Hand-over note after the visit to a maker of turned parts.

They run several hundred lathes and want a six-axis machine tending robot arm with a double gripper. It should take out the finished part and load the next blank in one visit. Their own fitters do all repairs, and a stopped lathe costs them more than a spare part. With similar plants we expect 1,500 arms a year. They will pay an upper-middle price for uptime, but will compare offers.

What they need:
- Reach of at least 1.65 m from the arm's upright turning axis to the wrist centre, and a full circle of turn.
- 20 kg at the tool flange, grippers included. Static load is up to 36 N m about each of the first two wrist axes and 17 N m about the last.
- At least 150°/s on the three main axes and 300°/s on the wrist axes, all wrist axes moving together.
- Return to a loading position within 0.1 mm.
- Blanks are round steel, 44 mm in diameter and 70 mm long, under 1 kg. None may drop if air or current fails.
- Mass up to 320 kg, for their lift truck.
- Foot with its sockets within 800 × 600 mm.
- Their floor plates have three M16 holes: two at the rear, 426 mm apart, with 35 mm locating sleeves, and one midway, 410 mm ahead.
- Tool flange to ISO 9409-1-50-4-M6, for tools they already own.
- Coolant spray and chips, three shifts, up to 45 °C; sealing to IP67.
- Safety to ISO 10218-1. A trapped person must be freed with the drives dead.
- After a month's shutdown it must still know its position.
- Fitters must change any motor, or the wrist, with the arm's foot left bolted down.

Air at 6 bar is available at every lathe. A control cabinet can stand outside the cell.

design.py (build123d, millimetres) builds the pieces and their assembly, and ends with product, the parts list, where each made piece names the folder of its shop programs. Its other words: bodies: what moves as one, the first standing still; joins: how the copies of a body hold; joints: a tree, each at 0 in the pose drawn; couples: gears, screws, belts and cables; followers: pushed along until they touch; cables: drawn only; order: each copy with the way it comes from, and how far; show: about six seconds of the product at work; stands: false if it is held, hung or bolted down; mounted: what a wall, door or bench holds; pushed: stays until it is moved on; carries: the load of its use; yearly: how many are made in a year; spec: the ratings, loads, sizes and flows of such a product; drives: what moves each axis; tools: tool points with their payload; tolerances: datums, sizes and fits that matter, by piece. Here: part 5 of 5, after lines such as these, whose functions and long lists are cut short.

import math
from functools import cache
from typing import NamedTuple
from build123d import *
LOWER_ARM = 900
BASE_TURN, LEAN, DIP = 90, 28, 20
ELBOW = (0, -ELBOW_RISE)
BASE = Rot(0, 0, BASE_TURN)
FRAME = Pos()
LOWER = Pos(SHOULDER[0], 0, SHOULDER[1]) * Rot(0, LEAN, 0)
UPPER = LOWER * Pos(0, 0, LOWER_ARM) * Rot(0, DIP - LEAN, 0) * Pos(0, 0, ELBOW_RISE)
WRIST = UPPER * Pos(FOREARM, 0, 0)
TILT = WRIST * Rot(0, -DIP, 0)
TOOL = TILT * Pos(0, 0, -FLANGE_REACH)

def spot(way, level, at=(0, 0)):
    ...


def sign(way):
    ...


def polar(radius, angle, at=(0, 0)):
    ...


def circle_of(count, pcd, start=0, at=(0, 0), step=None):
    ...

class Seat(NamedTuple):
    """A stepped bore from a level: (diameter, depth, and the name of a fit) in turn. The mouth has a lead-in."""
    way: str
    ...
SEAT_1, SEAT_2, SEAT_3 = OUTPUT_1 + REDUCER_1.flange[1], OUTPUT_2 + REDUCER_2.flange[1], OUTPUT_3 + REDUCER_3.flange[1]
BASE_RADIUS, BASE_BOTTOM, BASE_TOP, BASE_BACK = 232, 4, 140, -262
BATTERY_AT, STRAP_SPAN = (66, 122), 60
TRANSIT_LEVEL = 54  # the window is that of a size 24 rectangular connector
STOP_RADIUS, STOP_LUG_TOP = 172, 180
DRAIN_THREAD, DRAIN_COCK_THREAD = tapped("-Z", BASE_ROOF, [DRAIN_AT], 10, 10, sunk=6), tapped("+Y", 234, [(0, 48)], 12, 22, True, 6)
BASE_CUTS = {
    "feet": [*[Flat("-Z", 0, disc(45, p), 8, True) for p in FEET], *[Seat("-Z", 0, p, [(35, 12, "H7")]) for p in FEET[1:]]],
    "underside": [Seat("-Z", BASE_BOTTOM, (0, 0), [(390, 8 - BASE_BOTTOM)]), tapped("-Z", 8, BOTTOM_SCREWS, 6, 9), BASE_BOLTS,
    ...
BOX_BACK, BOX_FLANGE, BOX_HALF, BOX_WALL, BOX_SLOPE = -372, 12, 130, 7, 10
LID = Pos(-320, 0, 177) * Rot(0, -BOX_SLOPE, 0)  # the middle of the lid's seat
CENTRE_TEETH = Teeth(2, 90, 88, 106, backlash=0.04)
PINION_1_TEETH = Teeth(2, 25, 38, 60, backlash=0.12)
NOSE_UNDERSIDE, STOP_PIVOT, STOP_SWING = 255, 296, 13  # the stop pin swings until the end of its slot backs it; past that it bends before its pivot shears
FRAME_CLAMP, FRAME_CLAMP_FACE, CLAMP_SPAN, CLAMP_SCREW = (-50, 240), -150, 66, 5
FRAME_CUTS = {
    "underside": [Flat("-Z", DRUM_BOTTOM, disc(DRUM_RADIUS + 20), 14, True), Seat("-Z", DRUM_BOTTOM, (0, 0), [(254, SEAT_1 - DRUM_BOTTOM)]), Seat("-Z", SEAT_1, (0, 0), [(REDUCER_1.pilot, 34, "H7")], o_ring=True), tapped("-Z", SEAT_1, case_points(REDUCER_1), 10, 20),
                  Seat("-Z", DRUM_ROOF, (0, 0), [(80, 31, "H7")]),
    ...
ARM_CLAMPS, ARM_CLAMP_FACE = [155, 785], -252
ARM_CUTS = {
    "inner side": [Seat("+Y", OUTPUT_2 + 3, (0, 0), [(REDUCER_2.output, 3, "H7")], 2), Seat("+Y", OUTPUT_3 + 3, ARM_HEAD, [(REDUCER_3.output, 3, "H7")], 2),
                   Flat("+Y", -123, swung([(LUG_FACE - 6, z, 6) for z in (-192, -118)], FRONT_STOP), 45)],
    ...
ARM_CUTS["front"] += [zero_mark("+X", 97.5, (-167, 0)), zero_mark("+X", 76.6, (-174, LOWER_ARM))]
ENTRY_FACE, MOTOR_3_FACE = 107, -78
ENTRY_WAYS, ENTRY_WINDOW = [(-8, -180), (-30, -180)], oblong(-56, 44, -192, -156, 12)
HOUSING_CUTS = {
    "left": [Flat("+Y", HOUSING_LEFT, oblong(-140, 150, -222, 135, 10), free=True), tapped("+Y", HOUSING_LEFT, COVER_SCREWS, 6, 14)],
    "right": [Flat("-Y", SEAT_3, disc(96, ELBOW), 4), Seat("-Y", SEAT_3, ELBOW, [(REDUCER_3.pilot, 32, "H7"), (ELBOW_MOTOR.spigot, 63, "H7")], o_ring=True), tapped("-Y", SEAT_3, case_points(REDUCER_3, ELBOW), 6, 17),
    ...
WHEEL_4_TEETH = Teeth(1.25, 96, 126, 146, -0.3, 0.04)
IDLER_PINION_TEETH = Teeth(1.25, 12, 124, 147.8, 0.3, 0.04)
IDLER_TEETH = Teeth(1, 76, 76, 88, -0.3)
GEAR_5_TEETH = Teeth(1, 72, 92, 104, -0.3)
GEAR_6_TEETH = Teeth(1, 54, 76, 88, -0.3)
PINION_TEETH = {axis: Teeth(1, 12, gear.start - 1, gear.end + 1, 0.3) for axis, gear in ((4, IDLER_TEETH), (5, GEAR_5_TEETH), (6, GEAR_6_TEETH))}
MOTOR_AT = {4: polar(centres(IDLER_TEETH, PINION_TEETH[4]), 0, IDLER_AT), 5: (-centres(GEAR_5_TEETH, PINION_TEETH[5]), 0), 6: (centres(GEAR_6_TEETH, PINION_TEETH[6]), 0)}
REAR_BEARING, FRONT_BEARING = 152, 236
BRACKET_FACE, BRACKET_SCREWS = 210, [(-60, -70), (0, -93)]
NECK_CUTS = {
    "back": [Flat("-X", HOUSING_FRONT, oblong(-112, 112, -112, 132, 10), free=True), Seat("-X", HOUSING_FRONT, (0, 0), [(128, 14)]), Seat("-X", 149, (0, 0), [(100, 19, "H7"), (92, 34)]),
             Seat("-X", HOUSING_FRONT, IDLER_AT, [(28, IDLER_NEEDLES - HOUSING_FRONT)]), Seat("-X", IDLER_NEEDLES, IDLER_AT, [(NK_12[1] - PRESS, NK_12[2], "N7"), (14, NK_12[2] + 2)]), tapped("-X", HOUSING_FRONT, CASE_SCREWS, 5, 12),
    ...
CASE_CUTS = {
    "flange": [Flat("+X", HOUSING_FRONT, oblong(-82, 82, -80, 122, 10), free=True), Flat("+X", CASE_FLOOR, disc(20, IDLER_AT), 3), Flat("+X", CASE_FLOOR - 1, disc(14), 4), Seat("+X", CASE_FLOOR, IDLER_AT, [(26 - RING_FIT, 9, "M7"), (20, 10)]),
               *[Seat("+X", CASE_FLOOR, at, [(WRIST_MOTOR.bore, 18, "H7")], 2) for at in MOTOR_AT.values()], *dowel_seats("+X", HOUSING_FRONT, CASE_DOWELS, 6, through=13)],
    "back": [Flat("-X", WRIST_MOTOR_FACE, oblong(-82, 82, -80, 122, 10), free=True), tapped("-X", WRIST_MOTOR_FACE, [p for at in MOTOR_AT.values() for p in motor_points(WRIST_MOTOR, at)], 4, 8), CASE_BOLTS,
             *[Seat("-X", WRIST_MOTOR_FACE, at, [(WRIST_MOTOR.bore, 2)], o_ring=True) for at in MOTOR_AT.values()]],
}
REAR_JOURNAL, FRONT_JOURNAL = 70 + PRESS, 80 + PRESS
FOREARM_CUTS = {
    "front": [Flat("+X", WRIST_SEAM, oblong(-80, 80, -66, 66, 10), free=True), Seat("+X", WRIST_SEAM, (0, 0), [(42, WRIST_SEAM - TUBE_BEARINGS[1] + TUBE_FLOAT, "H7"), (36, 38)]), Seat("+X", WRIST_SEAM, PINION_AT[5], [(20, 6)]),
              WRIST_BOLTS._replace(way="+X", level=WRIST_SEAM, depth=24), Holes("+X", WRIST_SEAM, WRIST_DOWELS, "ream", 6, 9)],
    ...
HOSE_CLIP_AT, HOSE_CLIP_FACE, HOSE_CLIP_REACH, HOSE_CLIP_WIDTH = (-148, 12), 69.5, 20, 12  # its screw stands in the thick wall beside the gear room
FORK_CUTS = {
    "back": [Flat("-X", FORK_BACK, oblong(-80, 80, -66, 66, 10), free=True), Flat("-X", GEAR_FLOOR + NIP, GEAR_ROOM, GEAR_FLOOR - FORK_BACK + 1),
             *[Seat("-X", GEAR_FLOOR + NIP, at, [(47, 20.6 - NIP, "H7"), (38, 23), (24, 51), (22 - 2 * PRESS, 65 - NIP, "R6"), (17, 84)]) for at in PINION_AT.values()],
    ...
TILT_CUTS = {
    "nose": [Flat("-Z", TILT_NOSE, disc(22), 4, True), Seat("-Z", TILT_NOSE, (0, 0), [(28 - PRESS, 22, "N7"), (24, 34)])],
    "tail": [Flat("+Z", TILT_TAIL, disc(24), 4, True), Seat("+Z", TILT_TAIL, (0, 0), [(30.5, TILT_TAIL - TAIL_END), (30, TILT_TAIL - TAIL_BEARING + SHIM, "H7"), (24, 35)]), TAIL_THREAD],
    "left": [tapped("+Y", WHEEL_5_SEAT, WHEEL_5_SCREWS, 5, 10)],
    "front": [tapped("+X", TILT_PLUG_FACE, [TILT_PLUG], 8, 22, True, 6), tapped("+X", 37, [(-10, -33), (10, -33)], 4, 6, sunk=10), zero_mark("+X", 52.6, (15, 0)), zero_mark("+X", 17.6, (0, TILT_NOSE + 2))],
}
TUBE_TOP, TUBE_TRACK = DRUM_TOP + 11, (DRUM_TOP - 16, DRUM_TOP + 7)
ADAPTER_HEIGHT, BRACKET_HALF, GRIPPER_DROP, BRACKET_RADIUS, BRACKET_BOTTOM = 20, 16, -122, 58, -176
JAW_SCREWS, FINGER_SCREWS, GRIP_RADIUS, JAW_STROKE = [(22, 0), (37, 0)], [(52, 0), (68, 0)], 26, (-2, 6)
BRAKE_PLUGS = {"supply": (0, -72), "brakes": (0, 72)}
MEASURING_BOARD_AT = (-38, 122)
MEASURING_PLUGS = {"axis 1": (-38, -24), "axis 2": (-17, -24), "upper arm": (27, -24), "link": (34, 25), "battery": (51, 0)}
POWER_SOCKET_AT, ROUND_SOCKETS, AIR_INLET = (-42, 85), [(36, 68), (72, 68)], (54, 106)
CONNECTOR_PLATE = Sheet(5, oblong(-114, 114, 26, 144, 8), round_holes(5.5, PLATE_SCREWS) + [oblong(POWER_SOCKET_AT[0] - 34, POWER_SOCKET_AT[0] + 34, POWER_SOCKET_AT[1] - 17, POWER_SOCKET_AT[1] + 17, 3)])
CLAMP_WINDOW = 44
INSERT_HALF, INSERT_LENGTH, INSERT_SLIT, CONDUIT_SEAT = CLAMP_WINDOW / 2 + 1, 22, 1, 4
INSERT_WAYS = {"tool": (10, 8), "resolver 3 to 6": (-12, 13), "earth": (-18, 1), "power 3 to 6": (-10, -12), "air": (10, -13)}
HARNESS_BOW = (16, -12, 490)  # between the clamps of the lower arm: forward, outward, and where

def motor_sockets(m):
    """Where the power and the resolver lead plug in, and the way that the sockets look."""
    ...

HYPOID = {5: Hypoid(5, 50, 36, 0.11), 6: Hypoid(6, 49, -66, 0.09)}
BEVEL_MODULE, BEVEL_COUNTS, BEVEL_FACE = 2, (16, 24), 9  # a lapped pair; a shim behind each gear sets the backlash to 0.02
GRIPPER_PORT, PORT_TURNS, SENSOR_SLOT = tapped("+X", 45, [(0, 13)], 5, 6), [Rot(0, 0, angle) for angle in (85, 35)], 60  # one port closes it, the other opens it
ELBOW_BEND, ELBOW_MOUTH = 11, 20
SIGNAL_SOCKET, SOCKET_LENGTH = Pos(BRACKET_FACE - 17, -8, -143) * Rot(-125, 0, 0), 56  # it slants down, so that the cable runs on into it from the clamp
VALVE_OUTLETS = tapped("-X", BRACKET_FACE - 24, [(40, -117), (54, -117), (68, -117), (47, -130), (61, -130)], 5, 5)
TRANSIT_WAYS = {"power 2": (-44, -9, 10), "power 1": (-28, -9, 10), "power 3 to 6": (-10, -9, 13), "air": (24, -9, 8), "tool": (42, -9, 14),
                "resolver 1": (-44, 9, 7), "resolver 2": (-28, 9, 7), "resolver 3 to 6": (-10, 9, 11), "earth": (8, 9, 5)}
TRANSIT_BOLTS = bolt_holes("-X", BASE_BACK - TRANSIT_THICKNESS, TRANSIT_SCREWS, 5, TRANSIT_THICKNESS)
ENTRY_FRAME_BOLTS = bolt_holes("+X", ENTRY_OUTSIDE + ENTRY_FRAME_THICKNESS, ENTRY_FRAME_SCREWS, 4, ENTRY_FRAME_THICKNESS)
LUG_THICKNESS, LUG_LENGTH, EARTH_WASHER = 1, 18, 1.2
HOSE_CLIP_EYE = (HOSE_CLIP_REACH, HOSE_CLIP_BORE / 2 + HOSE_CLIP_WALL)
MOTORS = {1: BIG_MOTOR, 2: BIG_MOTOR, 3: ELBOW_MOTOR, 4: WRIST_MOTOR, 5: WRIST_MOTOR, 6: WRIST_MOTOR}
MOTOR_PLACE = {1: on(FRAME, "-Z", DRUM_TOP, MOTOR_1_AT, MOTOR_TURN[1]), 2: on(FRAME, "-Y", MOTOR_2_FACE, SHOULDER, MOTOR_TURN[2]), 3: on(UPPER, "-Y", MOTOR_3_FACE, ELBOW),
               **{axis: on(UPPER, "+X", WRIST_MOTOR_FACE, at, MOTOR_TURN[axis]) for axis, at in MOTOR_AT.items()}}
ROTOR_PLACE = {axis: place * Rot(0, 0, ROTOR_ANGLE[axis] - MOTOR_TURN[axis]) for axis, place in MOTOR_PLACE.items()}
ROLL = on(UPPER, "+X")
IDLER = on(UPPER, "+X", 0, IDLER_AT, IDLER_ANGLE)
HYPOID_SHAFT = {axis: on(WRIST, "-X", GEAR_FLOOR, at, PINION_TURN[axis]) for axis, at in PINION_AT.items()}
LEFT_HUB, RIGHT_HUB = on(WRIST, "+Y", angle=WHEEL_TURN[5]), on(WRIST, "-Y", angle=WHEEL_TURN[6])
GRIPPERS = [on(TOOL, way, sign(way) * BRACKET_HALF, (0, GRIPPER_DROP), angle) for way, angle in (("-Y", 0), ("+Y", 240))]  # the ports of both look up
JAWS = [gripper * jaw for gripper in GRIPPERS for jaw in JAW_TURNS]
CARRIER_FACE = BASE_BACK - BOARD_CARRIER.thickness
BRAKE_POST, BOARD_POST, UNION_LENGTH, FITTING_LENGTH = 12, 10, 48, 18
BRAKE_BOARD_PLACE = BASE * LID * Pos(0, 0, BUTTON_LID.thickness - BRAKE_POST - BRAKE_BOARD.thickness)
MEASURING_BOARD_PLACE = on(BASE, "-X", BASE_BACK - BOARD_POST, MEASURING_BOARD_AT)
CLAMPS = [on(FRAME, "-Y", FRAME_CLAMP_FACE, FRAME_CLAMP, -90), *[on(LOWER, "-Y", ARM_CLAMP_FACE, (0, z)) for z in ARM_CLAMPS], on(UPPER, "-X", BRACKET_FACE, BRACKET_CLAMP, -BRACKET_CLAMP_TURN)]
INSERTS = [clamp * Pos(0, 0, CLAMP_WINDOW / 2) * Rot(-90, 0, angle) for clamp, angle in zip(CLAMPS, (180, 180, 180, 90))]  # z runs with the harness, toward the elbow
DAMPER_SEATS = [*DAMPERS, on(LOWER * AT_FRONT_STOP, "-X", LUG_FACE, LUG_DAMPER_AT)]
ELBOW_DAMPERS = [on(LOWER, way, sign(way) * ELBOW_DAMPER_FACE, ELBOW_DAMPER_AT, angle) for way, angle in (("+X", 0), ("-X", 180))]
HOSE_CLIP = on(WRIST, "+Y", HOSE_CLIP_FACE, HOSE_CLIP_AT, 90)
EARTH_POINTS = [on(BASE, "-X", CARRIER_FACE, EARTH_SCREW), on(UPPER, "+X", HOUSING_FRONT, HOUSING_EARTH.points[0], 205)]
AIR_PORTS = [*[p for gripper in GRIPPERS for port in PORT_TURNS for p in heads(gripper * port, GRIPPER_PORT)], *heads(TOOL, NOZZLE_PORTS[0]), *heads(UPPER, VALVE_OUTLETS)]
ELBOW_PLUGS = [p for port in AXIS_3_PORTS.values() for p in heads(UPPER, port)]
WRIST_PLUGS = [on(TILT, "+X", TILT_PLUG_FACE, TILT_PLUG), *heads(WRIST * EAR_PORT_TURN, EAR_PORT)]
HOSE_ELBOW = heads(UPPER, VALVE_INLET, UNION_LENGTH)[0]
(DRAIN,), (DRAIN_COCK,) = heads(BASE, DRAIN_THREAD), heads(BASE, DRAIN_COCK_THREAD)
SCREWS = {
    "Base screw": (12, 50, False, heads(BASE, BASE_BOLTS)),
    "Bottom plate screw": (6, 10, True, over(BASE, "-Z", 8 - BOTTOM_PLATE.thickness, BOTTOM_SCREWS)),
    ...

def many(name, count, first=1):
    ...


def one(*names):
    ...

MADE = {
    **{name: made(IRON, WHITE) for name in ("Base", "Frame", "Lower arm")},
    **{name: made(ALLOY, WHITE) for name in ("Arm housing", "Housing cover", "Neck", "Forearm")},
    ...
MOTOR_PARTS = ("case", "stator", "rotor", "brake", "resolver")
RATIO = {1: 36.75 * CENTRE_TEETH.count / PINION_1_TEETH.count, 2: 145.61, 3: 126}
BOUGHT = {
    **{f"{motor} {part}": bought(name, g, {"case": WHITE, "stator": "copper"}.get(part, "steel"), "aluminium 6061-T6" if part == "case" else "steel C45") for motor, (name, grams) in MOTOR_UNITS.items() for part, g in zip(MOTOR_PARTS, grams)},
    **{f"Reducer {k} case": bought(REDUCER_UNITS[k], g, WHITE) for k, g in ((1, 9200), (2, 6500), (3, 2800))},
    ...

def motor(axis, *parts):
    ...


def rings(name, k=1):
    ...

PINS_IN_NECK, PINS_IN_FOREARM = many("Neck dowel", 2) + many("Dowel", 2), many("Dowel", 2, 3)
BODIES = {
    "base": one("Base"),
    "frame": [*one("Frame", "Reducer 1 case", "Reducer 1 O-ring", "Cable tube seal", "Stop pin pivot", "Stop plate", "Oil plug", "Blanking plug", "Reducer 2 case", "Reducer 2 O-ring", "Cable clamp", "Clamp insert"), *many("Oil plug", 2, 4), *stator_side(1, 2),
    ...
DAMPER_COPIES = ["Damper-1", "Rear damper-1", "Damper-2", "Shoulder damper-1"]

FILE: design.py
PRESSED = [
    ("Cable tube-1", "Base-1"), ("Cable tube seal-1", "Frame-1"), ("Stop pin pivot-1", "Frame-1"), *[motor(a, "seal", "case") for a in MOTORS],
    *[(post, "Button lid-1") for post in many("Brake board post", 6)], *[(post, "Board carrier-1") for post in many("Measuring board post", 6)],
    *[(pin, "Neck-1") for pin in PINS_IN_NECK], *[(pin, "Forearm-1") for pin in PINS_IN_FOREARM], ("Dowel-5", "Tool adapter-1"),
    *[(f"Pinion {a}-1", *motor(a, "rotor")) for a in MOTOR_AT], ("Front forearm bearing inner-1", "Forearm-1"), ("Rear forearm bearing inner-1", "Forearm-1"),
    *[(part, "Idler shaft-1") for part in one("Idler spacer", "Idler gear", "Idler bearing inner")], ("Idler bearing outer-1", "Gear case-1"), ("Idler needle bearing-1", "Neck-1"),
    ("Forearm seal-1", "Neck-1"), ("Seal track-1", "Forearm-1"), *[(boot, "Button lid-1") for boot in many("Button boot", 6)],
    *zip(many("Damper sleeve", 4) + many("Elbow damper sleeve", 2), DAMPER_COPIES + many("Elbow damper", 2)), ("Hose elbow-1", "Hose union-1"), *[("Conduit-1", insert) for insert in many("Clamp insert", 2, 2)],
    *[(part, "Tube shaft-1") for part in (*one("Gear 5", "Tube gear"), *many("Tube bearing inner", 2), *many("Shaft needle bearing", 2), *many("Shaft seal", 2))],
    *[(ring, "Forearm-1") for ring in one("Tube bearing outer") + many("Tube seal", 2)],
    ("Gear 6-1", "Inner shaft-1"), ("Wrist gear-1", "Inner shaft-1"), ("Wrist gear-2", "Hypoid pinion 5-1"), ("Wrist gear-3", "Hypoid pinion 6-1"),
    *[(part, "Wrist fork-1") for part in (*many("Pinion needle bearing", 2), *one("Bearing carrier", "Right tilt seal", "Left tilt seal", "Wrist cap"))], ("Left tilt bearing outer-1", "Wrist cover-1"), ("Left tilt bearing inner-1", "Hypoid wheel 5-1"),
    *[(part, "Tilt housing-1") for part in one("Hub bearing inner", "Flange needle bearing", "Flange seal") + many("Tilt seal track", 2)],
    ("Right tilt bearing inner-1", "Bevel pinion-1"), ("Hypoid wheel 6-1", "Bevel pinion-1"), ("Bevel wheel-1", "Tool flange-1"), ("Flange bearing inner-1", "Bevel wheel-1"),
    *[(pin, "Gripper bracket-1") for pin in many("Gripper dowel", 2)], *zip(many("Finger pin", 6), many("Finger", 6)),
]
GLUED = [("Ring nut-1", "Wrist fork-1"), ("Tail plug-1", "Tilt housing-1")]  # with thread lock, which also seals
CLAMPED = list(zip(many("Clamp insert", 4), many("Cable clamp", 4)))


def point(frame, *at):
    return [round(v, 4) for v in (frame * Pos(*at)).position]


def heading(frame, *way):
    return [round(v, 7) for v in ((frame * Pos(*way)).position - frame.position).normalized()]


def hinge(name, parent, child, frame, at=(0, 0, 0), axis=(0, 0, 1), **more):
    return {"name": name, "type": "hinge", "on": parent, "moves": child, "at": point(frame, *at), "axis": heading(frame, *axis), **more}


def travel(low, high, now):
    return [low - now, high - now]


# The ranges are the controller's. The stop pin of axis 1 is backed at 181.5 degrees; the dampers of axis 2 meet at -98.5 and 157, those of axis 3 at -183 and 78; axes 4 to 6 have no stops.
# The tool's lines let the three wrist axes run through their ranges together. The blank keeps jaws 4 to 6 from closing further.
JOINTS = [
    hinge("axis 1", "base", "frame", FRAME, (0, 0, SEAT_1), range=travel(-180, 180, -BASE_TURN)),
    hinge("axis 2", "frame", "lower arm", LOWER, (0, -120, 0), (0, 1, 0), range=travel(-95, 155, LEAN)),
    hinge("axis 3", "lower arm", "arm housing", LOWER, (0, -140, LOWER_ARM), (0, 1, 0), range=travel(-180, 75, DIP - LEAN)),
    hinge("axis 4", "arm housing", "forearm", ROLL, (0, 0, 205), range=[-400, 400]),
    hinge("axis 5", "forearm", "tilt housing", WRIST, axis=(0, 1, 0), range=travel(-120, 120, 90 - DIP)),
    hinge("axis 6", "tilt housing", "tool", TILT, axis=(0, 0, -1), range=[-400, 400]),
    hinge("stop pin", "frame", "stop pin", FRAME, (STOP_RADIUS, 0, STOP_PIVOT), (1, 0, 0), range=[-STOP_SWING, STOP_SWING], holds_by="load"),
    hinge("centre gear", "frame", "centre gear", FRAME, (0, 0, SEAT_1)),
    *[hinge(f"rotor {a}", "frame" if a < 3 else "arm housing", f"rotor {a}", MOTOR_PLACE[a], (0, 0, -MOTORS[a].length / 3), (0, 0, -1 if a < 4 else 1)) for a in MOTORS],
    hinge("idler", "arm housing", "idler", IDLER, (0, 0, 110)),
    hinge("tube shaft", "forearm", "tube shaft", ROLL, (0, 0, 385)),
    hinge("inner shaft", "forearm", "inner shaft", ROLL, (0, 0, 385)),
    *[hinge(f"pinion shaft {a}", "forearm", f"pinion shaft {a}", HYPOID_SHAFT[a], (0, 0, -30), (0, 0, -1)) for a in (5, 6)],
    hinge("bevel shaft", "tilt housing", "bevel shaft", RIGHT_HUB, (0, 0, 50)),
    *[{"name": f"jaw {k}", "type": "slide", "on": "tool", "moves": f"jaw {k}", "at": point(jaw, 30, 0, 40), "axis": heading(jaw, 1, 0, 0), "range": [JAW_STROKE[0] if k < 4 else 0, JAW_STROKE[1]]} for k, jaw in enumerate(JAWS, 1)],
]


def gears(follows, drive, driven, driver, between):
    return {"follows": follows, "drive": drive, "ratio": -driver / driven, "between": between}


def hypoid(axis, drive):
    return {"follows": f"pinion shaft {axis}", "drive": drive, "ratio": HYPOID[axis].wheel / HYPOID[axis].pinion, "between": one(f"Hypoid pinion {axis}", f"Hypoid wheel {axis}")}


def unit(follows, drive, ratio, between):
    return {"follows": follows, "drive": drive, "ratio": ratio, "between": between, "unit": True}


# Each ratio holds with the other axes at rest. The wrist is a differential: motors 5 and 6 also turn with axis 4, and motor 6 with axis 5
COUPLES = [
    unit("centre gear", "axis 1", 36.75, one("Reducer 1 centre gear", "Reducer 1 carrier")),
    gears("rotor 1", "centre gear", PINION_1_TEETH.count, CENTRE_TEETH.count, one("Pinion 1", "Reducer 1 centre gear")),
    *[unit(f"rotor {a}", f"axis {a}", RATIO[a], one(f"Reducer {a} input gear", f"Reducer {a} carrier")) for a in (2, 3)],
    gears("idler", "axis 4", IDLER_PINION_TEETH.count, WHEEL_4_TEETH.count, one("Idler shaft", "Forearm wheel")),
    gears("rotor 4", "idler", PINION_TEETH[4].count, IDLER_TEETH.count, one("Pinion 4", "Idler gear")),
    hypoid(5, "axis 5"),
    gears("tube shaft", "pinion shaft 5", 1, 1, ["Tube gear-1", "Wrist gear-2"]),
    gears("rotor 5", "tube shaft", PINION_TEETH[5].count, GEAR_5_TEETH.count, one("Pinion 5", "Gear 5")),
    {"follows": "bevel shaft", "drive": "axis 6", "ratio": BEVEL_COUNTS[1] / BEVEL_COUNTS[0], "between": one("Bevel pinion", "Bevel wheel")},
    hypoid(6, "bevel shaft"),
    gears("inner shaft", "pinion shaft 6", 1, 1, ["Wrist gear-1", "Wrist gear-3"]),
    gears("rotor 6", "inner shaft", PINION_TEETH[6].count, GEAR_6_TEETH.count, one("Pinion 6", "Gear 6")),
]
# A motor gives its standstill torque without a break at low speed, two thirds of it at full speed, and its peak for a second or two.
RATINGS = {1: (980, 2450, 175), 2: (1225, 3060, 175), 3: (412, 1030, 175), 4: (62, 150, 360), 5: (58, 140, 360), 6: (30, 50, 500)}  # rated and peak N m, degrees a second
DRIVES = [{"joint": f"axis {a}", "by": motor(a, "stator", "rotor"), "rated": rated, "peak": peak, "speed": speed, "brake": True, **({"with": "axis 4"} if a > 4 else {})} for a, (rated, peak, speed) in RATINGS.items()]
DRIVES += [{"joint": f"jaw {k}", "by": [f"Gripper body-{(k + 2) // 3}", f"Base jaw-{k}"], "rated": 333, "peak": 333, "speed": 150} for k in range(1, 7)]


def put(copies, frame=FRAME, way="+Z", travel=60):
    return {"put": copies if isinstance(copies, list) else [copies], "from": heading(frame, *spot(way, sign(way))), "travel": travel}


def drive_in(name, first=1, count=None):
    """Screws go in along their own axes."""
    size, length, _, places = SCREWS[name]
    return put(many(name, count or len(places), first), places[first - 1], "+Z", length + 5)


def group(name, *steps):
    return {"group": name, "steps": list(steps)}


def earthing(k, screw):
    return [put(f"Earth lug-{k}", EARTH_POINTS[k - 1], "+Z", 20), put(f"Earth washer-{k}", EARTH_POINTS[k - 1], "+Z", 20), drive_in(screw)]


def motor_group(axis, *steps):
    place = ROTOR_PLACE[axis]
    return group(f"motor {axis}", {"put": motor(axis, *MOTOR_PARTS)}, {"put": motor(axis, "O-ring"), "in_place": "opened"}, put(motor(axis, "seal"), place, "+Z", MOTORS[axis].shaft_length + 5),
                 *([put(motor(axis, "key"), place, "+X", 12)] if axis < 4 else []), *steps)


def reducer_group(axis, *parts):
    name = f"Reducer {axis}"
    return group(f"reducer {axis}", {"put": one(*(f"{name} {part}" for part in ("case", "carrier", *parts)))}, {"put": one(f"{name} O-ring"), "in_place": "opened"})


def geared_motor(axis):
    """The reducer's input gear is fitted to the motor's shaft on the bench, and goes in with the motor."""
    place = ROTOR_PLACE[axis]
    return motor_group(axis, put(f"Reducer {axis} input gear-1", place, "+Z", MOTORS[axis].shaft_length + 5), put(f"Input gear set screw, thread lock-{axis - 1}", place, "+Y", 15))


def finger(k):
    """Its pin is pressed in while the finger lies flat on the anvil."""
    return [group(f"finger {k}", {"put": [f"Finger-{k}"]}, put(f"Finger pin-{k}", JAWS[k - 1], "+Z", 20)), put(f"@finger {k}", JAWS[k - 1], "+Z", 20), drive_in("Finger screw", 2 * k - 1, 2)]

def wrist_motor(axis):
    """It comes with its pinion, which its maker presses into the bare rotor on an anvil, so that no press force passes the bearings."""
    place = ROTOR_PLACE[axis]
    return [motor_group(axis, put(f"Pinion {axis}-1", place, "+Z", 30)), put(f"@motor {axis}", UPPER, "-X", 90), drive_in("Wrist motor screw", 4 * axis - 15, 4)]


def pinion_shaft(axis):
    k, place = axis - 4, HYPOID_SHAFT[axis]
    screwed_in = {"put": one(f"Hypoid pinion {axis}"), "path": [[far * v for v in heading(place, 0, 0, 1)] for far in (18, 117)], "lead": HYPOID[axis].lead, "at": point(place, 0, 0, 0)}
    return [put(f"Pinion needle bearing-{k}", place, "+Z", 110), screwed_in, put(f"Hypoid shim-{k}", place, "+Z", 70), put(rings("Pinion bearing", k), place, "+Z", 70),
            put(f"Retainer plate-{k}", place, "+Z", 45), drive_in("Retainer screw, thread lock", 3 * k - 2, 3)]


def pinion_gear(axis):
    k, place = axis - 4, HYPOID_SHAFT[axis]
    key = {"put": [f"Gear key-{axis - 1}"], "path": [[6 * v for v in heading(place, 1, 0, 0)], [45 * v for v in heading(place, 0, 0, 1)]]}
    return [*([put("Gear spacer-1", place, "+Z", 45)] if axis == 5 else []), key, put(f"Wrist gear-{k + 1}", place, "+Z", 45), put(f"End washer-{k}", place, "+Z", 25), drive_in("End screw, thread lock", k, 1)]


# Shims are picked from the measured pieces before they go in; the ring nut is set when the gears that it acts on are in place
# The joints of neck, gear case, arm housing and wrist get a film of flange sealant, and the oil rooms are filled last
# In service the wrist comes off after four screws, and the forearm with motors 4 to 6 after four more; motors 1 to 3, boards and battery are changed in place.
ORDER = [
    {"put": one("Base")}, put("Drain fitting-1", DRAIN, "+Z", 20), put("Drain cock-1", DRAIN_COCK, "+Z", 30), put("Cable tube-1", travel=40), put("Reducer 1 face ring-1", travel=170),
    group("frame", {"put": one("Frame")}, put("Cable tube seal-1", FRAME, "-Z", 135), put("Blanking plug-1", FRAME, "-Y", 20), put(["Oil plug-1", *many("Oil plug", 2, 4)], FRAME, "+Y", 20),
          put("Stop pin-1", FRAME, "-Z", 70), put("Stop pin pivot-1", FRAME, "+X", 100), put("Stop plate-1", FRAME, "-Z", 110), drive_in("Stop plate screw, thread lock"),
          reducer_group(1, "centre gear"), put("@reducer 1", FRAME, "-Z", 110), drive_in("Reducer 1 screw")),
    put("@frame", travel=170), drive_in("Base screw"), put("Bottom plate-1", FRAME, "-Z", 20), drive_in("Bottom plate screw"),
    motor_group(1, put("Pinion 1-1", ROTOR_PLACE[1], "+Z", 60), put("Pinion set screw, thread lock-1", ROTOR_PLACE[1], "+Y", 15)), put("@motor 1", travel=90), drive_in("Big motor screw", 1, 4),
    reducer_group(2), put("@reducer 2", FRAME, "-Y", 160), drive_in("Reducer 2 screw"),
    geared_motor(2), put("@motor 2", FRAME, "+Y", 220), drive_in("Big motor screw", 5, 4),
    put("Lower arm-1", FRAME, "-Y", 80), drive_in("Shoulder screw, class 10.9"),
    *[step for k, p in enumerate(DAMPER_SEATS, 1) for step in (put(DAMPER_COPIES[k - 1], p, "+Z", 20), put(f"Damper sleeve-{k}", p, "+Z", 20), drive_in("Damper screw, thread lock", k, 1))],
    *[step for k, p in enumerate(ELBOW_DAMPERS, 1) for step in (put(f"Elbow damper-{k}", p, "+Z", 20), put(f"Elbow damper sleeve-{k}", p, "+Z", 20), drive_in("Elbow damper screw, thread lock", k, 1))],
    group("elbow", {"put": one("Arm housing")}, reducer_group(3),
          put("@reducer 3", UPPER, "-Y", 80), drive_in("Reducer 3 screw"), geared_motor(3), put("@motor 3", UPPER, "+Y", 270), drive_in("Elbow motor screw, thread lock"),
          *[put(f"Elbow oil plug-{k}", p, "+Z", 60) for k, p in enumerate(ELBOW_PLUGS, 1)], put("Entry gasket-1", UPPER, "+X", 40), put("Cable entry plate-1", UPPER, "+X", 40), drive_in("Entry plate screw"),
          *earthing(2, "Arm earth screw")),
    put("@elbow", UPPER, "+Y", 70), drive_in("Elbow screw"),
    group("forearm unit", {"put": one("Neck")}, put(PINS_IN_NECK, UPPER, "-X", 20), put("Oil plug-2", UPPER, "+X", 20),
          put(rings("Front forearm bearing"), UPPER, "+X", 50), put("Forearm seal-1", UPPER, "+X", 20),
          put("Idler needle bearing-1", UPPER, "-X", 40), put("Thrust washer-3", UPPER, "-X", 40),
          group("forearm", {"put": one("Forearm")}, put("Seal track-1", UPPER, "-X", 140)), put("@forearm", UPPER, "+X", 150), put(rings("Rear forearm bearing"), UPPER, "-X", 50), put("Oil plug-3", UPPER, "-Z", 20), put(PINS_IN_FOREARM, UPPER, "+X", 20),
          put("Tube shaft-1", UPPER, "+X", 560), put(rings("Tube bearing", 1), UPPER, "-X", 80), put(rings("Tube bearing", 2), UPPER, "+X", 50), put("Tube seal-1", UPPER, "-X", 70), put("Tube seal-2", UPPER, "+X", 40),
          put("Forearm shim-1", UPPER, "-X", 70), put("Forearm wheel-1", UPPER, "-X", 70), drive_in("Forearm wheel screw, thread lock"),
          *[put(key, ROLL, "+X", 8) for key in many("Tube key", 2)], put("Gear 5-1", UPPER, "-X", 60), put("Tube gear-1", UPPER, "+X", 30),
          group("idler", {"put": one("Idler shaft")}, put("Idler spacer-1", UPPER, "-X", 70), put("Gear key-1", IDLER, "+X", 10), put("Idler gear-1", UPPER, "-X", 40)), put("@idler", UPPER, "-X", 80),
          *[put(f"{name}-{k}", UPPER, way, 20) for k, way in ((1, "-X"), (2, "+X")) for name in ("Shaft seal", "Shaft needle bearing")],
          put("Inner shaft-1", UPPER, "+X", 600), put("Thrust washer-1", UPPER, "-X", 30), put("Thrust washer-2", UPPER, "+X", 30), *[put(key, ROLL, "+X", 8) for key in many("Gear key", 2, 2)],
          put("Gear 6-1", UPPER, "-X", 40), put("Wrist gear-1", UPPER, "+X", 30), put(many("Shaft clip", 2), ROLL, "-X", 16), put(rings("Idler bearing", 1), UPPER, "-X", 20),
          put("Gear case-1", UPPER, "-X", 90), drive_in("Gear case screw"), *wrist_motor(4), *wrist_motor(5), *wrist_motor(6)),
    put("@forearm unit", UPPER, "+X", 260), drive_in("Neck screw"), put("Entry frame-1", UPPER, "+X", 20), drive_in("Entry frame screw, thread lock"),
    put("Cover gasket-1", UPPER, "+Y", 40), put("Housing cover-1", UPPER, "+Y", 40), drive_in("Cover screw"),
    group("hose bracket", {"put": one("Hose bracket")}, put(one("Signal socket", "Valve block"), UPPER, "-X", 30), drive_in("Fitting screw"), put("Hose union-1", UPPER, "+Y", 20), put("Hose elbow-1", UPPER, "+Y", 20),
          put(many("Air fitting", 5, 6), UPPER, "-X", 10), put("Clamp insert-4", UPPER, "-X", 20), put("Cable clamp-4", UPPER, "-X", 50), drive_in("Bracket clamp screw, thread lock")),
    put("@hose bracket", UPPER, "+X", 30), drive_in("Hose bracket screw, thread lock"),
    group("wrist", {"put": one("Wrist fork")}, put(rings("Wheel bearing"), WRIST, "-Y", 45), put("Ring nut-1", WRIST, "-Y", 30),
          group("bevel shaft", {"put": one("Bevel pinion")}, put("Bevel pinion shim-1", TILT, "-Y", 60), put(rings("Right tilt bearing"), TILT, "-Y", 60), put("Hypoid shim-3", TILT, "-Y", 40),
                put("Bevel key-1", RIGHT_HUB, "+X", 10), put("Hypoid wheel 6-1", TILT, "-Y", 40)),
          put("@bevel shaft", WRIST, "+Y", 150), put("Bevel washer-1", WRIST, "-Y", 30), drive_in("Bevel screw, thread lock"), put("Bearing carrier-1", WRIST, "+Y", 120), put("Right tilt seal-1", WRIST, "+Y", 110),
          group("tilt housing", {"put": one("Tilt housing")}, {"put": one("Bevel wheel"), "path": [[-17.5 * v for v in heading(TILT, 0, 0, 1)], [90 * v for v in heading(TILT, 0, 1, 0)]]},
                put("Bevel wheel shim-1", TILT, "+Z", 40), put(rings("Flange bearing"), TILT, "+Z", 40), put("Flange needle bearing-1", TILT, "-Z", 40), put("Flange seal-1", TILT, "-Z", 15), put(rings("Hub bearing"), TILT, "-Y", 25),
                put("Tilt seal track-1", TILT, "-Y", 30), put("Tilt seal track-2", TILT, "+Y", 30)),
          put("@tilt housing", WRIST, "+Y", 160), *[put(f"Wrist oil plug-{k}", p, "+Z", 40) for k, p in enumerate(WRIST_PLUGS, 1)],
          group("flange", {"put": one("Tool flange")}, put("Flange key-1", TILT, "+X", 10)), put("@flange", TILT, "-Z", 130),
          put("Flange washer-1", TILT, "+Z", 40), drive_in("Flange screw, thread lock"), put("Tail plug-1", TILT, "+Z", 40), put("Left tilt seal-1", WRIST, "+Y", 60),
          put("Hypoid wheel 5-1", WRIST, "+Y", 40), drive_in("Hypoid wheel screw, thread lock"), put("Left wheel shim-1", WRIST, "+Y", 25), put(rings("Left tilt bearing"), WRIST, "+Y", 25),
          group("wrist cover", {"put": one("Wrist cover")}, {"put": one("Wrist cover O-ring"), "in_place": "opened"}), put("@wrist cover", WRIST, "+Y", 40), drive_in("Wrist cover screw"),
          put("Wrist cap-1", WRIST, "-Y", 20), *pinion_shaft(6), *pinion_shaft(5), *pinion_gear(6), *pinion_gear(5), put("Hose clip-1", WRIST, "+Y", 20), drive_in("Hose clip screw")),
    put("@wrist", UPPER, "+X", 60), *[{"put": many("Wrist screw", 2, first), "path": [[-40 * v for v in heading(UPPER, 1, 0, 0)], [side * 50 * v for v in heading(UPPER, 0, 0, 1)]]} for first, side in ((1, 1), (3, -1))],
    group("adapter", {"put": one("Tool adapter")}, put("Dowel-5", TOOL, "+Z", 20)), put("@adapter", TOOL, "-Z", 20), drive_in("Adapter screw"), put("Gripper bracket-1", TOOL, "-Z", 20), drive_in("Bracket screw"), put(many("Gripper dowel", 2), TOOL, "-Y", 50),
    put("Blow off nozzle-1", TOOL, "-Z", 20), drive_in("Nozzle screw"), put("Air fitting-5", TOOL, "-X", 15), put("Spare air fitting-1", TOOL, "+X", 15),
    *[step for g, p in enumerate(GRIPPERS) for step in (
        group(f"gripper {g + 1}", {"put": [f"Gripper body-{g + 1}", *many("Base jaw", 3, 3 * g + 1)]},
              *[move for k in range(3 * g, 3 * g + 3) for move in (put(f"Sensor holder-{k + 1}", JAWS[k], "+X", 15), drive_in("Sensor holder screw", 2 * k + 1, 2))]),
        put(f"@gripper {g + 1}", p, "+Z", 30), drive_in("Gripper screw", 3 * g + 1, 3), *[put(f"Air fitting-{k + 1}", AIR_PORTS[k], "+Z", 10) for k in (2 * g, 2 * g + 1)],
        put(many("Finger rail", 3, 3 * g + 1), p, "+Z", 20), drive_in("Rail screw", 6 * g + 1, 6), *[move for k in range(3) for move in finger(3 * g + k + 1)])],
    put("Workpiece-1", GRIPPERS[1], "+Z", 30),
    put("Clamp insert-1", FRAME, "-Y", 20), group("conduit", {"put": one("Conduit")}, put("Clamp insert-2", LOWER, "-Z", 10), put("Clamp insert-3", LOWER, "+Z", 10)), put("@conduit", LOWER, "-Y", 20),
    *[step for k, p in enumerate(CLAMPS[:3]) for step in (put(f"Cable clamp-{k + 1}", p, "+Z", 50), drive_in("Clamp screw", 2 * k + 1, 2))],
    group("electrics", {"put": one("Board carrier")}, put(many("Measuring board post", 6), BASE, "+X", 20), put("Measuring board-1", BASE, "-X", 20), drive_in("Measuring board screw")),
    put("@electrics", BASE, "-X", 20), drive_in("Carrier screw"), put("Battery-1", BASE, "-X", 20), put("Battery strap-1", BASE, "-X", 30), drive_in("Strap screw"), *earthing(1, "Base earth screw"),
    put("Cable transit-1", BASE, "-X", 20), drive_in("Transit screw"), put("Box gasket-1", BASE, "-X", 40), put("Connector box-1", BASE, "-X", 60), drive_in("Box screw"),
    group("lid", {"put": one("Button lid")}, put(many("Brake board post", 6), BASE * LID, "+Z", 25), put(many("Button boot", 6), BASE * LID, "-Z", 10), put("Brake release board-1", BASE * LID, "-Z", 20), drive_in("Brake board screw, thread lock")),
    put("Lid gasket-1", BASE * LID, "+Z", 20), put("@lid", BASE * LID, "+Z", 40), drive_in("Lid screw, thread lock"), put("Button guard-1", BASE * LID, "+Z", 20), drive_in("Guard screw, thread lock"),
    put("Plate gasket-1", BASE, "-X", 20), put("Connector plate-1", BASE, "-X", 20), drive_in("Connector plate screw, thread lock"),
    put([*one("Power socket", "Air inlet"), *many("Round socket", 2)], BASE, "-X", 30), drive_in("Power socket screw, thread lock"),
]


def via(body, frame, *stations):
    """Places on a body that a cable passes, each as x, y, z and the way that it runs there."""
    return [[body, point(frame, *s[:3]), heading(frame, *s[3:])] for s in stations]


def cable(d, finish, *stretches):
    return {"d": d, "finish": finish, "through": [place for stretch in stretches for place in stretch]}


def plugged(body, axis, lead):
    """The end of a motor's power lead (0) or resolver lead (1)."""
    sockets, look = motor_sockets(MOTORS[axis])
    return via(body, MOTOR_PLACE[axis], (*sockets[lead], *(-v for v in look)))


def in_clamp(body, k):
    return [(body, INSERTS[k], (0, 0, end * INSERT_LENGTH / 2), (0, 0, 1), (1, 0, 0)) for end in (-1, 1)]


# The middle of the harness from the connector box through the cable tube, and from there to the hose bracket: body, frame, place, direction, and the direction across it.
BOW = LOWER * Pos(HARNESS_BOW[0], ARM_CLAMP_FACE - CLAMP_WINDOW / 2 + HARNESS_BOW[1], HARNESS_BOW[2])
IN_TUBE = [("base", BASE, (-140, 0, 54), (1, 0, 0), (0, 1, 0)), ("base", BASE, (-75, 0, 54), (1, 0, 0), (0, 1, 0)), ("base", BASE, (0, 0, 129), (0, 0, 1), (0, 1, 0)),
           ("frame", FRAME, (0, 0, TUBE_TOP + 2), (0, 0, 1), (-1, 0, 0))]
TO_ELBOW = [("frame", FRAME, (-24, -64, 362), (-1, -2, -0.3), (-2, 1, 0)), ("frame", FRAME, (-116, -100, 336), (-1, 0, -0.25), (0, 1, 0)),
            ("frame", FRAME, (-190, -134, 284), (0, -0.55, -0.85), (0, 0.85, -0.55)), ("frame", FRAME, (-120, -170, FRAME_CLAMP[1] - 6), (1, 0, 0), (0, 0, 1)), *in_clamp("frame", 0),
            ("frame", FRAME, (68, -236, 276), (0.75, -0.55, 0.45), (-0.5, 0, 0.85)), ("lower arm", LOWER, (22, -304, 10), (-0.1, 0, 1), (-1, 0, -0.1)), *in_clamp("lower arm", 1),
            ("lower arm", BOW, (0, 0, 0), (0, 0, 1), (-1, 0, 0)), *in_clamp("lower arm", 2),
            # The arch at the elbow stands out far enough to swing over the lower arm's head when the forearm points straight up
            ("arm housing", UPPER, (108, -290, -104), (1, 0, 0.4), (0, -1, 0)), ("arm housing", UPPER, (222, -186, -78), (0.1, 1, -0.05), (1, -0.1, 0)), *in_clamp("arm housing", 3)]


def strand(stations, across, out):
    """One cable's place in the harness."""
    return [place for body, frame, at, way, side in stations for place in via(body, frame * Plane(at, Vector(side) - Vector(side).project_to_line(Vector(way)), way).location, (across, out, 0, 0, 0, 1))]


def harness(name, finish, start, across, out, *end):
    """From the connector box through the transit and its place in the cable tube, and through the clamps if it goes on to the elbow."""
    y, z, d = TRANSIT_WAYS[name]
    return cable(d, finish, start, via("base", BASE, *[(x, y, TRANSIT_LEVEL + z, 1, 0, 0) for x in (TRANSIT_BOLTS.level, BASE_BACK + 18)]), strand(IN_TUBE, across, out),
                 strand(TO_ELBOW, *INSERT_WAYS[name]) if name in INSERT_WAYS else [], *end)


def tie(body, place, *corners):
    """A cable tie round the harness, through corners that are given across and along z."""
    ring = [*corners, corners[0]]
    return cable(2.5, BLACK, via(body, place, *[(u, 0, v, b[0] - a[0], 0, b[1] - a[1]) for (u, v), a, b in zip(ring, [corners[-1], *corners], [*ring[1:], corners[1]])]))


def earth_lug(body, k, way):
    return via(body, EARTH_POINTS[k], (LUG_LENGTH, 0, 3.2, way, 0, 0))


def from_power_socket(y):
    return via("base", BASE, (BOX_BACK - CONNECTOR_PLATE.thickness + 14, POWER_SOCKET_AT[0] + y, POWER_SOCKET_AT[1], 1, 0, 0))


def from_plate(at):
    return via("base", BASE, (BOX_BACK - CONNECTOR_PLATE.thickness + 8, *at, 1, 0, 0))


def board_plug(name, way=1):
    return via("base", MEASURING_BOARD_PLACE, (*MEASURING_PLUGS[name], 10, 0, 0, way))


def from_board(name):
    """From a plug of the measuring board, back and down toward the transit."""
    return board_plug(name) + via("base", BASE, (-326, 0.8 * (MEASURING_BOARD_AT[0] + MEASURING_PLUGS[name][0]), 104, 0, 0.2, -1))


def brake_plug(name, way):
    return via("base", BRAKE_BOARD_PLACE, (*BRAKE_PLUGS[name], -9, 0, 0, way))


def entry(k):
    return via("arm housing", UPPER, *[(x, *ENTRY_WAYS[k], -1, 0, 0) for x in (ENTRY_FRAME_BOLTS.level + 2, ENTRY_FACE - 4)])


def housing_lead(axis, lead):
    """From the cable entry under the elbow motor and up to a motor's socket."""
    y, z = ENTRY_WAYS[lead]
    end = plugged("arm housing", axis, lead)
    socket = (UPPER.inverse() * Pos(*end[0][1])).position
    if axis == 3:
        way = [(socket.X + 14, 40, z - 6, 0, 1, 0), (socket.X + 8, 118, z - 2, 0, 1, 0), (socket.X, 152, z + 30, 0, 0, 1)]
    elif axis == 4:
        way = [(0, y + 40, z - 16, -1, 1, 0), (socket.X + 3, y + 104, ELBOW[1], 0, 0.3, 1), (socket.X, socket.Y + 28 + 8 * lead, socket.Z - 34, 0, 0, 1)]
    else:
        way = [(0, socket.Y, z - 10, -1, 0, 0), (socket.X + 3, socket.Y, ELBOW[1], 0, 0, 1)]
    return cable(5, BLACK, via("arm housing", UPPER, (ENTRY_FACE - 4, y, z, -1, 0, 0), *way), end)


COIL_START, COIL_AT, COIL_RADIUS, COIL_PITCH, COIL_TURNS = 335, (75, 0), 22, 46, 5  # its last half turn is drawn out into the bundle
LOOP_START, LOOP_AT, LOOP_RADIUS, LOOP_PITCH, LOOP_TURNS = -108, (123, -4), 36, 22, 2  # the polyurethane lines are heat set, so that the slack loop draws itself back beside the fork
BUNDLE, BUNDLE_CLAMPED = 6.5, 5.8  # from the middle of the tool's bundle to that of each line
TOOL_TIE = (50, 95, -34)  # it only binds the lines to each other, and goes with the tool


def loop_station(quarter):
    """The middle of the bundle after so many quarter turns of the slack loop."""
    angle, lead = 180 - 90 * quarter, LOOP_PITCH / (2 * math.pi * LOOP_RADIUS)
    return "forearm", WRIST, (LOOP_START + quarter * LOOP_PITCH / 4, *polar(LOOP_RADIUS, angle, LOOP_AT)), (lead, *polar(1, angle - 90)), (0, *polar(-1, angle))


# The middle of the tool's bundle from the clip, which is its last hold on the arm, through the slack loop to the tie.
TO_TOOL = [*[("forearm", HOSE_CLIP, spot("Y", end * HOSE_CLIP_WIDTH / 2, HOSE_CLIP_EYE), (0, -1, 0), (0, 0, 1)) for end in (1, -1)],
           ("forearm", WRIST, (-112, 88, 8), (1, 0.8, 1.2), (0, 1, -0.3)), *[loop_station(k + 1) for k in range(4 * LOOP_TURNS)],
           ("forearm", WRIST, (-6, 96.5, 42), (1, 0, 0), (0, 1, 0)), ("tilt housing", WRIST, (50, 96.5, -6), (0.1, 0, -1), (0, 1, 0)), ("tool", WRIST, TOOL_TIE, (0, -0.1, -1), (0, 1, 0))]


def tool_line(d, finish, start, start_angle, *end):
    """From the hose bracket along the left of the forearm to the tool. The coil behind the clip gives the length that axis 4 takes, the slack loop ahead of it that of axes 5 and 6."""
    (out, across), lead = polar(BUNDLE, start_angle), COIL_PITCH / (2 * math.pi * COIL_RADIUS)
    coil = [(COIL_START + k * COIL_PITCH / 4, *polar(COIL_RADIUS, start_angle + 90 * k, COIL_AT), lead, *polar(1, start_angle + 90 * k + 90)) for k in range(4 * COIL_TURNS - 1)]
    return cable(d, finish, start, via("arm housing", UPPER, (190, 122 + across, -66 + out, 1, 0.3, 0.7), (276, 100 + out, across - 10, 1, -0.3, 0.3)), via("forearm", UPPER, *coil, (614, 84 + out, across - 5, 1, 0, -0.1)),
                 strand(TO_TOOL[:2], *polar(BUNDLE_CLAMPED, start_angle)), strand(TO_TOOL[2:], out, across), *end)


def from_valve(k):
    y, z = VALVE_OUTLETS.points[k]
    return via("arm housing", UPPER, (VALVE_OUTLETS.level - FITTING_LENGTH, y, z, -1, 0, 0), (149, y + 26, z + 4, 0, 1, 0.3))


def at_sensors(gripper, way):
    return via("tool", gripper, (*polar(46, SENSOR_SLOT), 12, *polar(way, SENSOR_SLOT), 0))


def into_fitting(k):
    return via("tool", AIR_PORTS[k], (0, 0, FITTING_LENGTH, 0, 0, -1))


# The drives, the contactors and the 24 V supplies stand in the control cabinet; its cables end at the connector plate.
# Motor power: six inverters, up to 260 V, through the power socket (16 A a contact, without a break). Axes 1 and 2: 14 A rated, 29 A for a second or two, 220 V of back EMF at
#   full speed, a 10 mm cable each (4 x 2.5 mm2 and a brake pair). Axis 3 (4.6 A, 11 A peak) and axes 4 to 6 (1.7 A, 4.5 A peak) share the 13 mm cable, which parts into four
#   plugged leads behind the split entry frame.
# Brakes: 24 V, 3.3 A in all (0.9 A on axes 1 and 2, 0.6 A on axis 3, 0.3 A on the others), from the power socket to the brake release board, and from its six switches
#   into the brake pairs of the power cables. Three fused lines come from the cabinet, each on contacts of its own in the power socket: the working feed, which reaches the
#   coils through blocking diodes; the release signal (24 V, 10 mA), which turns on all six switches; and a 24 V line that no stop cuts, backed by a 2 Ah battery in the cabinet, from which a button opens one brake
#   for as long as it is held. No button can reach the release signal or the working feed.
# Resolvers: a 7 mm cable each for axes 1 and 2, and the 11 mm cable for axes 3 to 6, to the measuring board. It takes 24 V, 0.1 A and an RS-485 link through the first
#   round socket; while that is off it reads the resolvers in short bursts from the battery, which keeps the turns counted for some 20 months. The motors' thermistors run
#   in the resolver cables.
# Tool: 24 V, 0.5 A and two sensor inputs through the second round socket and the orange cable to the signal socket, which feeds the three valves and the grippers'
#   sensors. Air at 6 bar comes through the inlet and the 8 mm hose to the valve block, and from there in 6 mm tubes, two to each gripper and one to the nozzle.
#   Without 24 V the grippers' valves stay as they are; without air the check valve and each gripper's spring keep the blank held.
# Stop: the emergency stops, the enabling switch and the cell's doors open two monitored circuits in the cabinet; two contactors cut the link and, on separate poles, the brakes' working feed
#   and their release signal.
# Earth: a 6 mm2 core runs from the power socket to a screw of its own in the base, and on to one in the arm housing, each on bare metal under a spring washer; each motor has an earth core in its power cable.
BLACK, BLUE, EARTH = "black rubber", "#2f6fd6 plastic", "#8fa63a rubber"
CABLES = [
    harness("power 3 to 6", BLACK, from_power_socket(22), -13, -1, via("arm housing", UPPER, (171, -2, -147, -0.3, 0, -1)), entry(0)),
    harness("resolver 3 to 6", BLACK, from_board("upper arm"), -10, 13, via("arm housing", UPPER, (168, -20, -152, -0.45, 0.2, -0.85)), entry(1)),
    harness("tool", "#d2502a rubber", from_plate(ROUND_SOCKETS[1]), 10, 8, via("arm housing", UPPER * SIGNAL_SOCKET, (0, 0, 0, 0, 0, 1))),
    harness("air", BLACK, from_plate(AIR_INLET), 0, -4, via("arm housing", UPPER, (184, 10, -128, -0.45, 0.7, -0.55), (172, 52, -172, 0, 0.8, -0.6), (196, 108, -200, 0.15, 1, 0)),
            via("arm housing", HOSE_ELBOW, (0, ELBOW_MOUTH, ELBOW_BEND, 0, -1, 0))),
    cable(5, EARTH, from_power_socket(10), via("base", BASE, (-312, 26, 132, 0.6, 0.6, 0.6), (-288, 40, 160, 1, 0, 0.3)), earth_lug("base", 0, -1)),
    harness("earth", EARTH, earth_lug("base", 0, 1) + via("base", BASE, (-290, 36, 150, -1, 0, -1), (-312, 14, 96, 0, -0.2, -1)), -21, 7,
            via("arm housing", UPPER, (148, -6, -122, -0.45, 1, 0)), earth_lug("arm housing", 1, -1)),
    harness("power 2", BLACK, from_power_socket(-18), -15, -14, via("frame", FRAME, (0, 66, 400, -0.2, 1, 0.7), (-20, 176, 466, 0, 1, 0.2), (16, 250, 470, 0.8, 0.5, -0.1)), plugged("frame", 2, 0)),
    harness("resolver 2", BLACK, from_board("axis 2"), -4, -17, via("frame", FRAME, (-8, 76, 384, -0.2, 1, 0.6), (-26, 184, 432, 0, 1, 0.1), (16, 254, 430, 0.8, 0.5, 0)), plugged("frame", 2, 1)),
    harness("power 1", BLACK, from_power_socket(-4), 14, -13, via("frame", FRAME, (-24, 40, 440, -0.1, 0.2, 1), (-44, 70, 566, -0.4, 1, 0.2), (-84, 136, 540, -0.4, 0.1, -1)), plugged("frame", 1, 0)),
    harness("resolver 1", BLACK, from_board("axis 1"), 5, -17, via("frame", FRAME, (-14, 52, 440, -0.1, 0.2, 1), (-50, 80, 580, -0.6, 1, 0.2), (-112, 148, 546, -0.5, 0.1, -1)), plugged("frame", 1, 1)),
    cable(6, BLACK, from_plate(ROUND_SOCKETS[0]), board_plug("link", -1)),
    *[cable(1.6, finish, via("base", BASE, (CARRIER_FACE - 9, BATTERY_AT[0] + pole, BATTERY_AT[1] + 27, 0, 0, 1), (CARRIER_FACE - 36, 42, BATTERY_AT[1] + 30 + pole, -0.6, -0.6, -0.5)),
            via("base", MEASURING_BOARD_PLACE * Pos(0, pole / 2, 0), (*MEASURING_PLUGS["battery"], 10, 0, 0, -1))) for finish, pole in (("red rubber", -2.5), (BLACK, 2.5))],
    cable(6, BLACK, from_power_socket(-28), brake_plug("supply", 1)),
    cable(7, BLACK, brake_plug("brakes", -1), via("base", BASE, (-318, 20, 112, 0, -1, -0.3)), via("base", BASE, (BOX_BACK + 9, POWER_SOCKET_AT[0] + 22, POWER_SOCKET_AT[1] + 10, -1, 0, 0))),
    tie("lower arm", BOW * Rot(90, 0, 0), (22, 1), (15, 19.5), (-11, 20.5), (-22, 7), (-13, -17.5), (13, -19.5)),
    *[housing_lead(axis, lead) for axis in (3, 4, 5, 6) for lead in (0, 1)],
    tool_line(6, BLUE, from_valve(0), 240, via("tool", TOOL, (36, 40, -8, 0, -0.85, -0.5), (24, -20, -28, -0.55, -0.7, -0.45)), into_fitting(0)),
    tool_line(6, BLACK, from_valve(1), 120, via("tool", TOOL, (58, 44, -10, 0.3, -0.8, -0.5), (76, -10, -46, 0, -0.7, -0.7)), into_fitting(1)),
    tool_line(6, BLUE, from_valve(2), 60, via("tool", TOOL, (72, 56, -44, 0.2, -0.55, -0.8)), into_fitting(3)),
    tool_line(6, BLACK, from_valve(3), 0, via("tool", TOOL, (20, 62, -22, -0.3, -0.75, -0.6)), into_fitting(2)),
    tool_line(6, BLACK, from_valve(4), 300, via("tool", TOOL, (-14, 66, -30, -0.75, -0.4, -0.55), (-76, 8, GRIPPER_DROP, 0, -0.2, -1)), into_fitting(4)),
    tool_line(5, BLACK, via("arm housing", UPPER * SIGNAL_SOCKET, (0, 0, SOCKET_LENGTH, 0, 0, 1)) + via("arm housing", UPPER, (196, 108, -207, 0, 1, 0), (184, 148, -150, -0.2, 0, 1), (170, 128, -98, 0.1, -0.4, 1)), 180,
              via("tool", TOOL, (46, 34, -14, 0, -0.8, -0.6), (42, -12, -48, -0.2, -0.6, -0.8)),
              via("tool", GRIPPERS[0], (*polar(46, SENSOR_SLOT), 12, -0.5, -0.85, 0.1))),
    cable(4, BLACK, at_sensors(GRIPPERS[0], 1), via("tool", TOOL, (46, 0, -60, 0, 1, 0)), at_sensors(GRIPPERS[1], -1)),
    tie("arm housing", UPPER * Pos(196, 108, -203), (5.5, 3), (0, 8.5), (-5.5, 3), (-3.5, -6), (3.5, -6)),
    tie("tool", WRIST * Pos(TOOL_TIE) * Rot(90, 0, 0), *circle_of(5, 21.5)),
    cable(8, BLACK, via("base", DRAIN, (0, 0, FITTING_LENGTH, 0, 0, 1)), via("base", DRAIN_COCK, (0, 0, -DRAIN_COCK_THREAD.depth, 0, 0, 1))),  # the drain hose of axis 1
    cable(4, BLACK, via("arm housing", UPPER, (BRACKET_FACE - 28, 12, -157, -1, 0, 0), (BRACKET_FACE - 50, 34, -146, 0, 1, 0.3), (VALVE_OUTLETS.level, 56, -144, 1, 0, 0))),
]


def fits(cuts):
    """The bores that are held to a fit. The interference of a press is in the size as drawn."""
    seats = [f for features in cuts.values() for f in features if isinstance(f, Seat)]
    steps = [(s, 0.4 * before[1] + 0.6 * depth, d, fit) for s in seats for before, (d, depth, *named) in zip([(0, 0), *s.steps], s.steps) for fit in named]
    return {"features": [{"at": list(spot(s.way, s.level - sign(s.way) * down, s.at)), "d": d, "size": fit if fit[0] == "H" else "JS" + fit[1]} for s, down, d, fit in steps]}

TOLERANCES = {name: fits(cuts) for name, cuts in (("Base", BASE_CUTS), ("Frame", FRAME_CUTS), ("Lower arm", ARM_CUTS), ("Arm housing", HOUSING_CUTS), ("Neck", NECK_CUTS), ("Gear case", CASE_CUTS),
                                                  ("Forearm", FOREARM_CUTS), ("Wrist fork", FORK_CUTS), ("Tilt housing", TILT_CUTS))}
for name, zone in (("Neck", 0.03), ("Gear case", 0.03), ("Wrist fork", 0.04)):  # their bores set the centre distances of gears
    for bore in TOLERANCES[name]["features"]:
        bore["position"] = zone
TOLERANCES["Forearm"]["features"] += [{"at": [x + 8, 0, d / 2], "size": "js6"} for x, d in ((REAR_BEARING, REAR_JOURNAL), (FRONT_BEARING, FRONT_JOURNAL))]

product = {
    "name": "Six-axis machine tending robot arm with double gripper",
    "yearly": 1500,
    "pieces": {**{name: {"folder": name.lower().replace(" ", "_"), **piece} for name, piece in MADE.items()}, **BOUGHT},
    "bodies": BODIES,
    "joins": [[a, b, join] for join, pairs in (("press", PRESSED), ("glue", GLUED), ("clamp", CLAMPED)) for a, b in pairs],
    "joints": JOINTS,
    "couples": COUPLES,
    "followers": [{"joint": "stop pin", "between": one("Stop pin", "Base"), "pushed": True}],
    "drives": DRIVES,
    "tools": [{"on": "Tool flange-1", "at": point(TOOL, 0, 0, 0), "payload_kg": 20}],
    "cables": CABLES,
    "order": ORDER,
    "tolerances": TOLERANCES,
    "show": [{"move": {"axis 2": -22, "axis 3": 10, "axis 5": 12}, "seconds": 1},
             {"move": {"axis 1": 70, "axis 2": 14, "axis 3": -4, "axis 4": 90, "axis 5": -60, "axis 6": 90}, "seconds": 1.5},
             {"move": {f"jaw {k}": JAW_STROKE[1] for k in (1, 2, 3)}, "seconds": 0.4},
             {"move": {f"jaw {k}": JAW_STROKE[0] for k in (1, 2, 3)}, "seconds": 0.4},
             {"move": {"axis 2": -10, "axis 3": -25, "axis 4": 0, "axis 5": -110, "axis 6": -90}, "seconds": 1.4},
             {"move": {"axis 1": 0, "axis 2": 0, "axis 3": 0, "axis 5": 0, "axis 6": 0, **{f"jaw {k}": 0 for k in (1, 2, 3)}}, "seconds": 1.6}],
    "carries": [{"on": one("Tool flange"), "newtons": 196}],
    "stands": False,
    "mounted": one("Base"),
    "spec": {"grams": 284000 + 5000, "ip": 67, "ambient": 45,
             "volts": 260, "watts": 3400,  # the motors' supply; boards, brakes and valves have 24 V
             "mates": [["Tool flange-1", "PCD 50"]], "loads": [{"joint": f"axis {a}", "newton_metres": torque} for a, torque in ((4, 36), (5, 36), (6, 17))]},
}
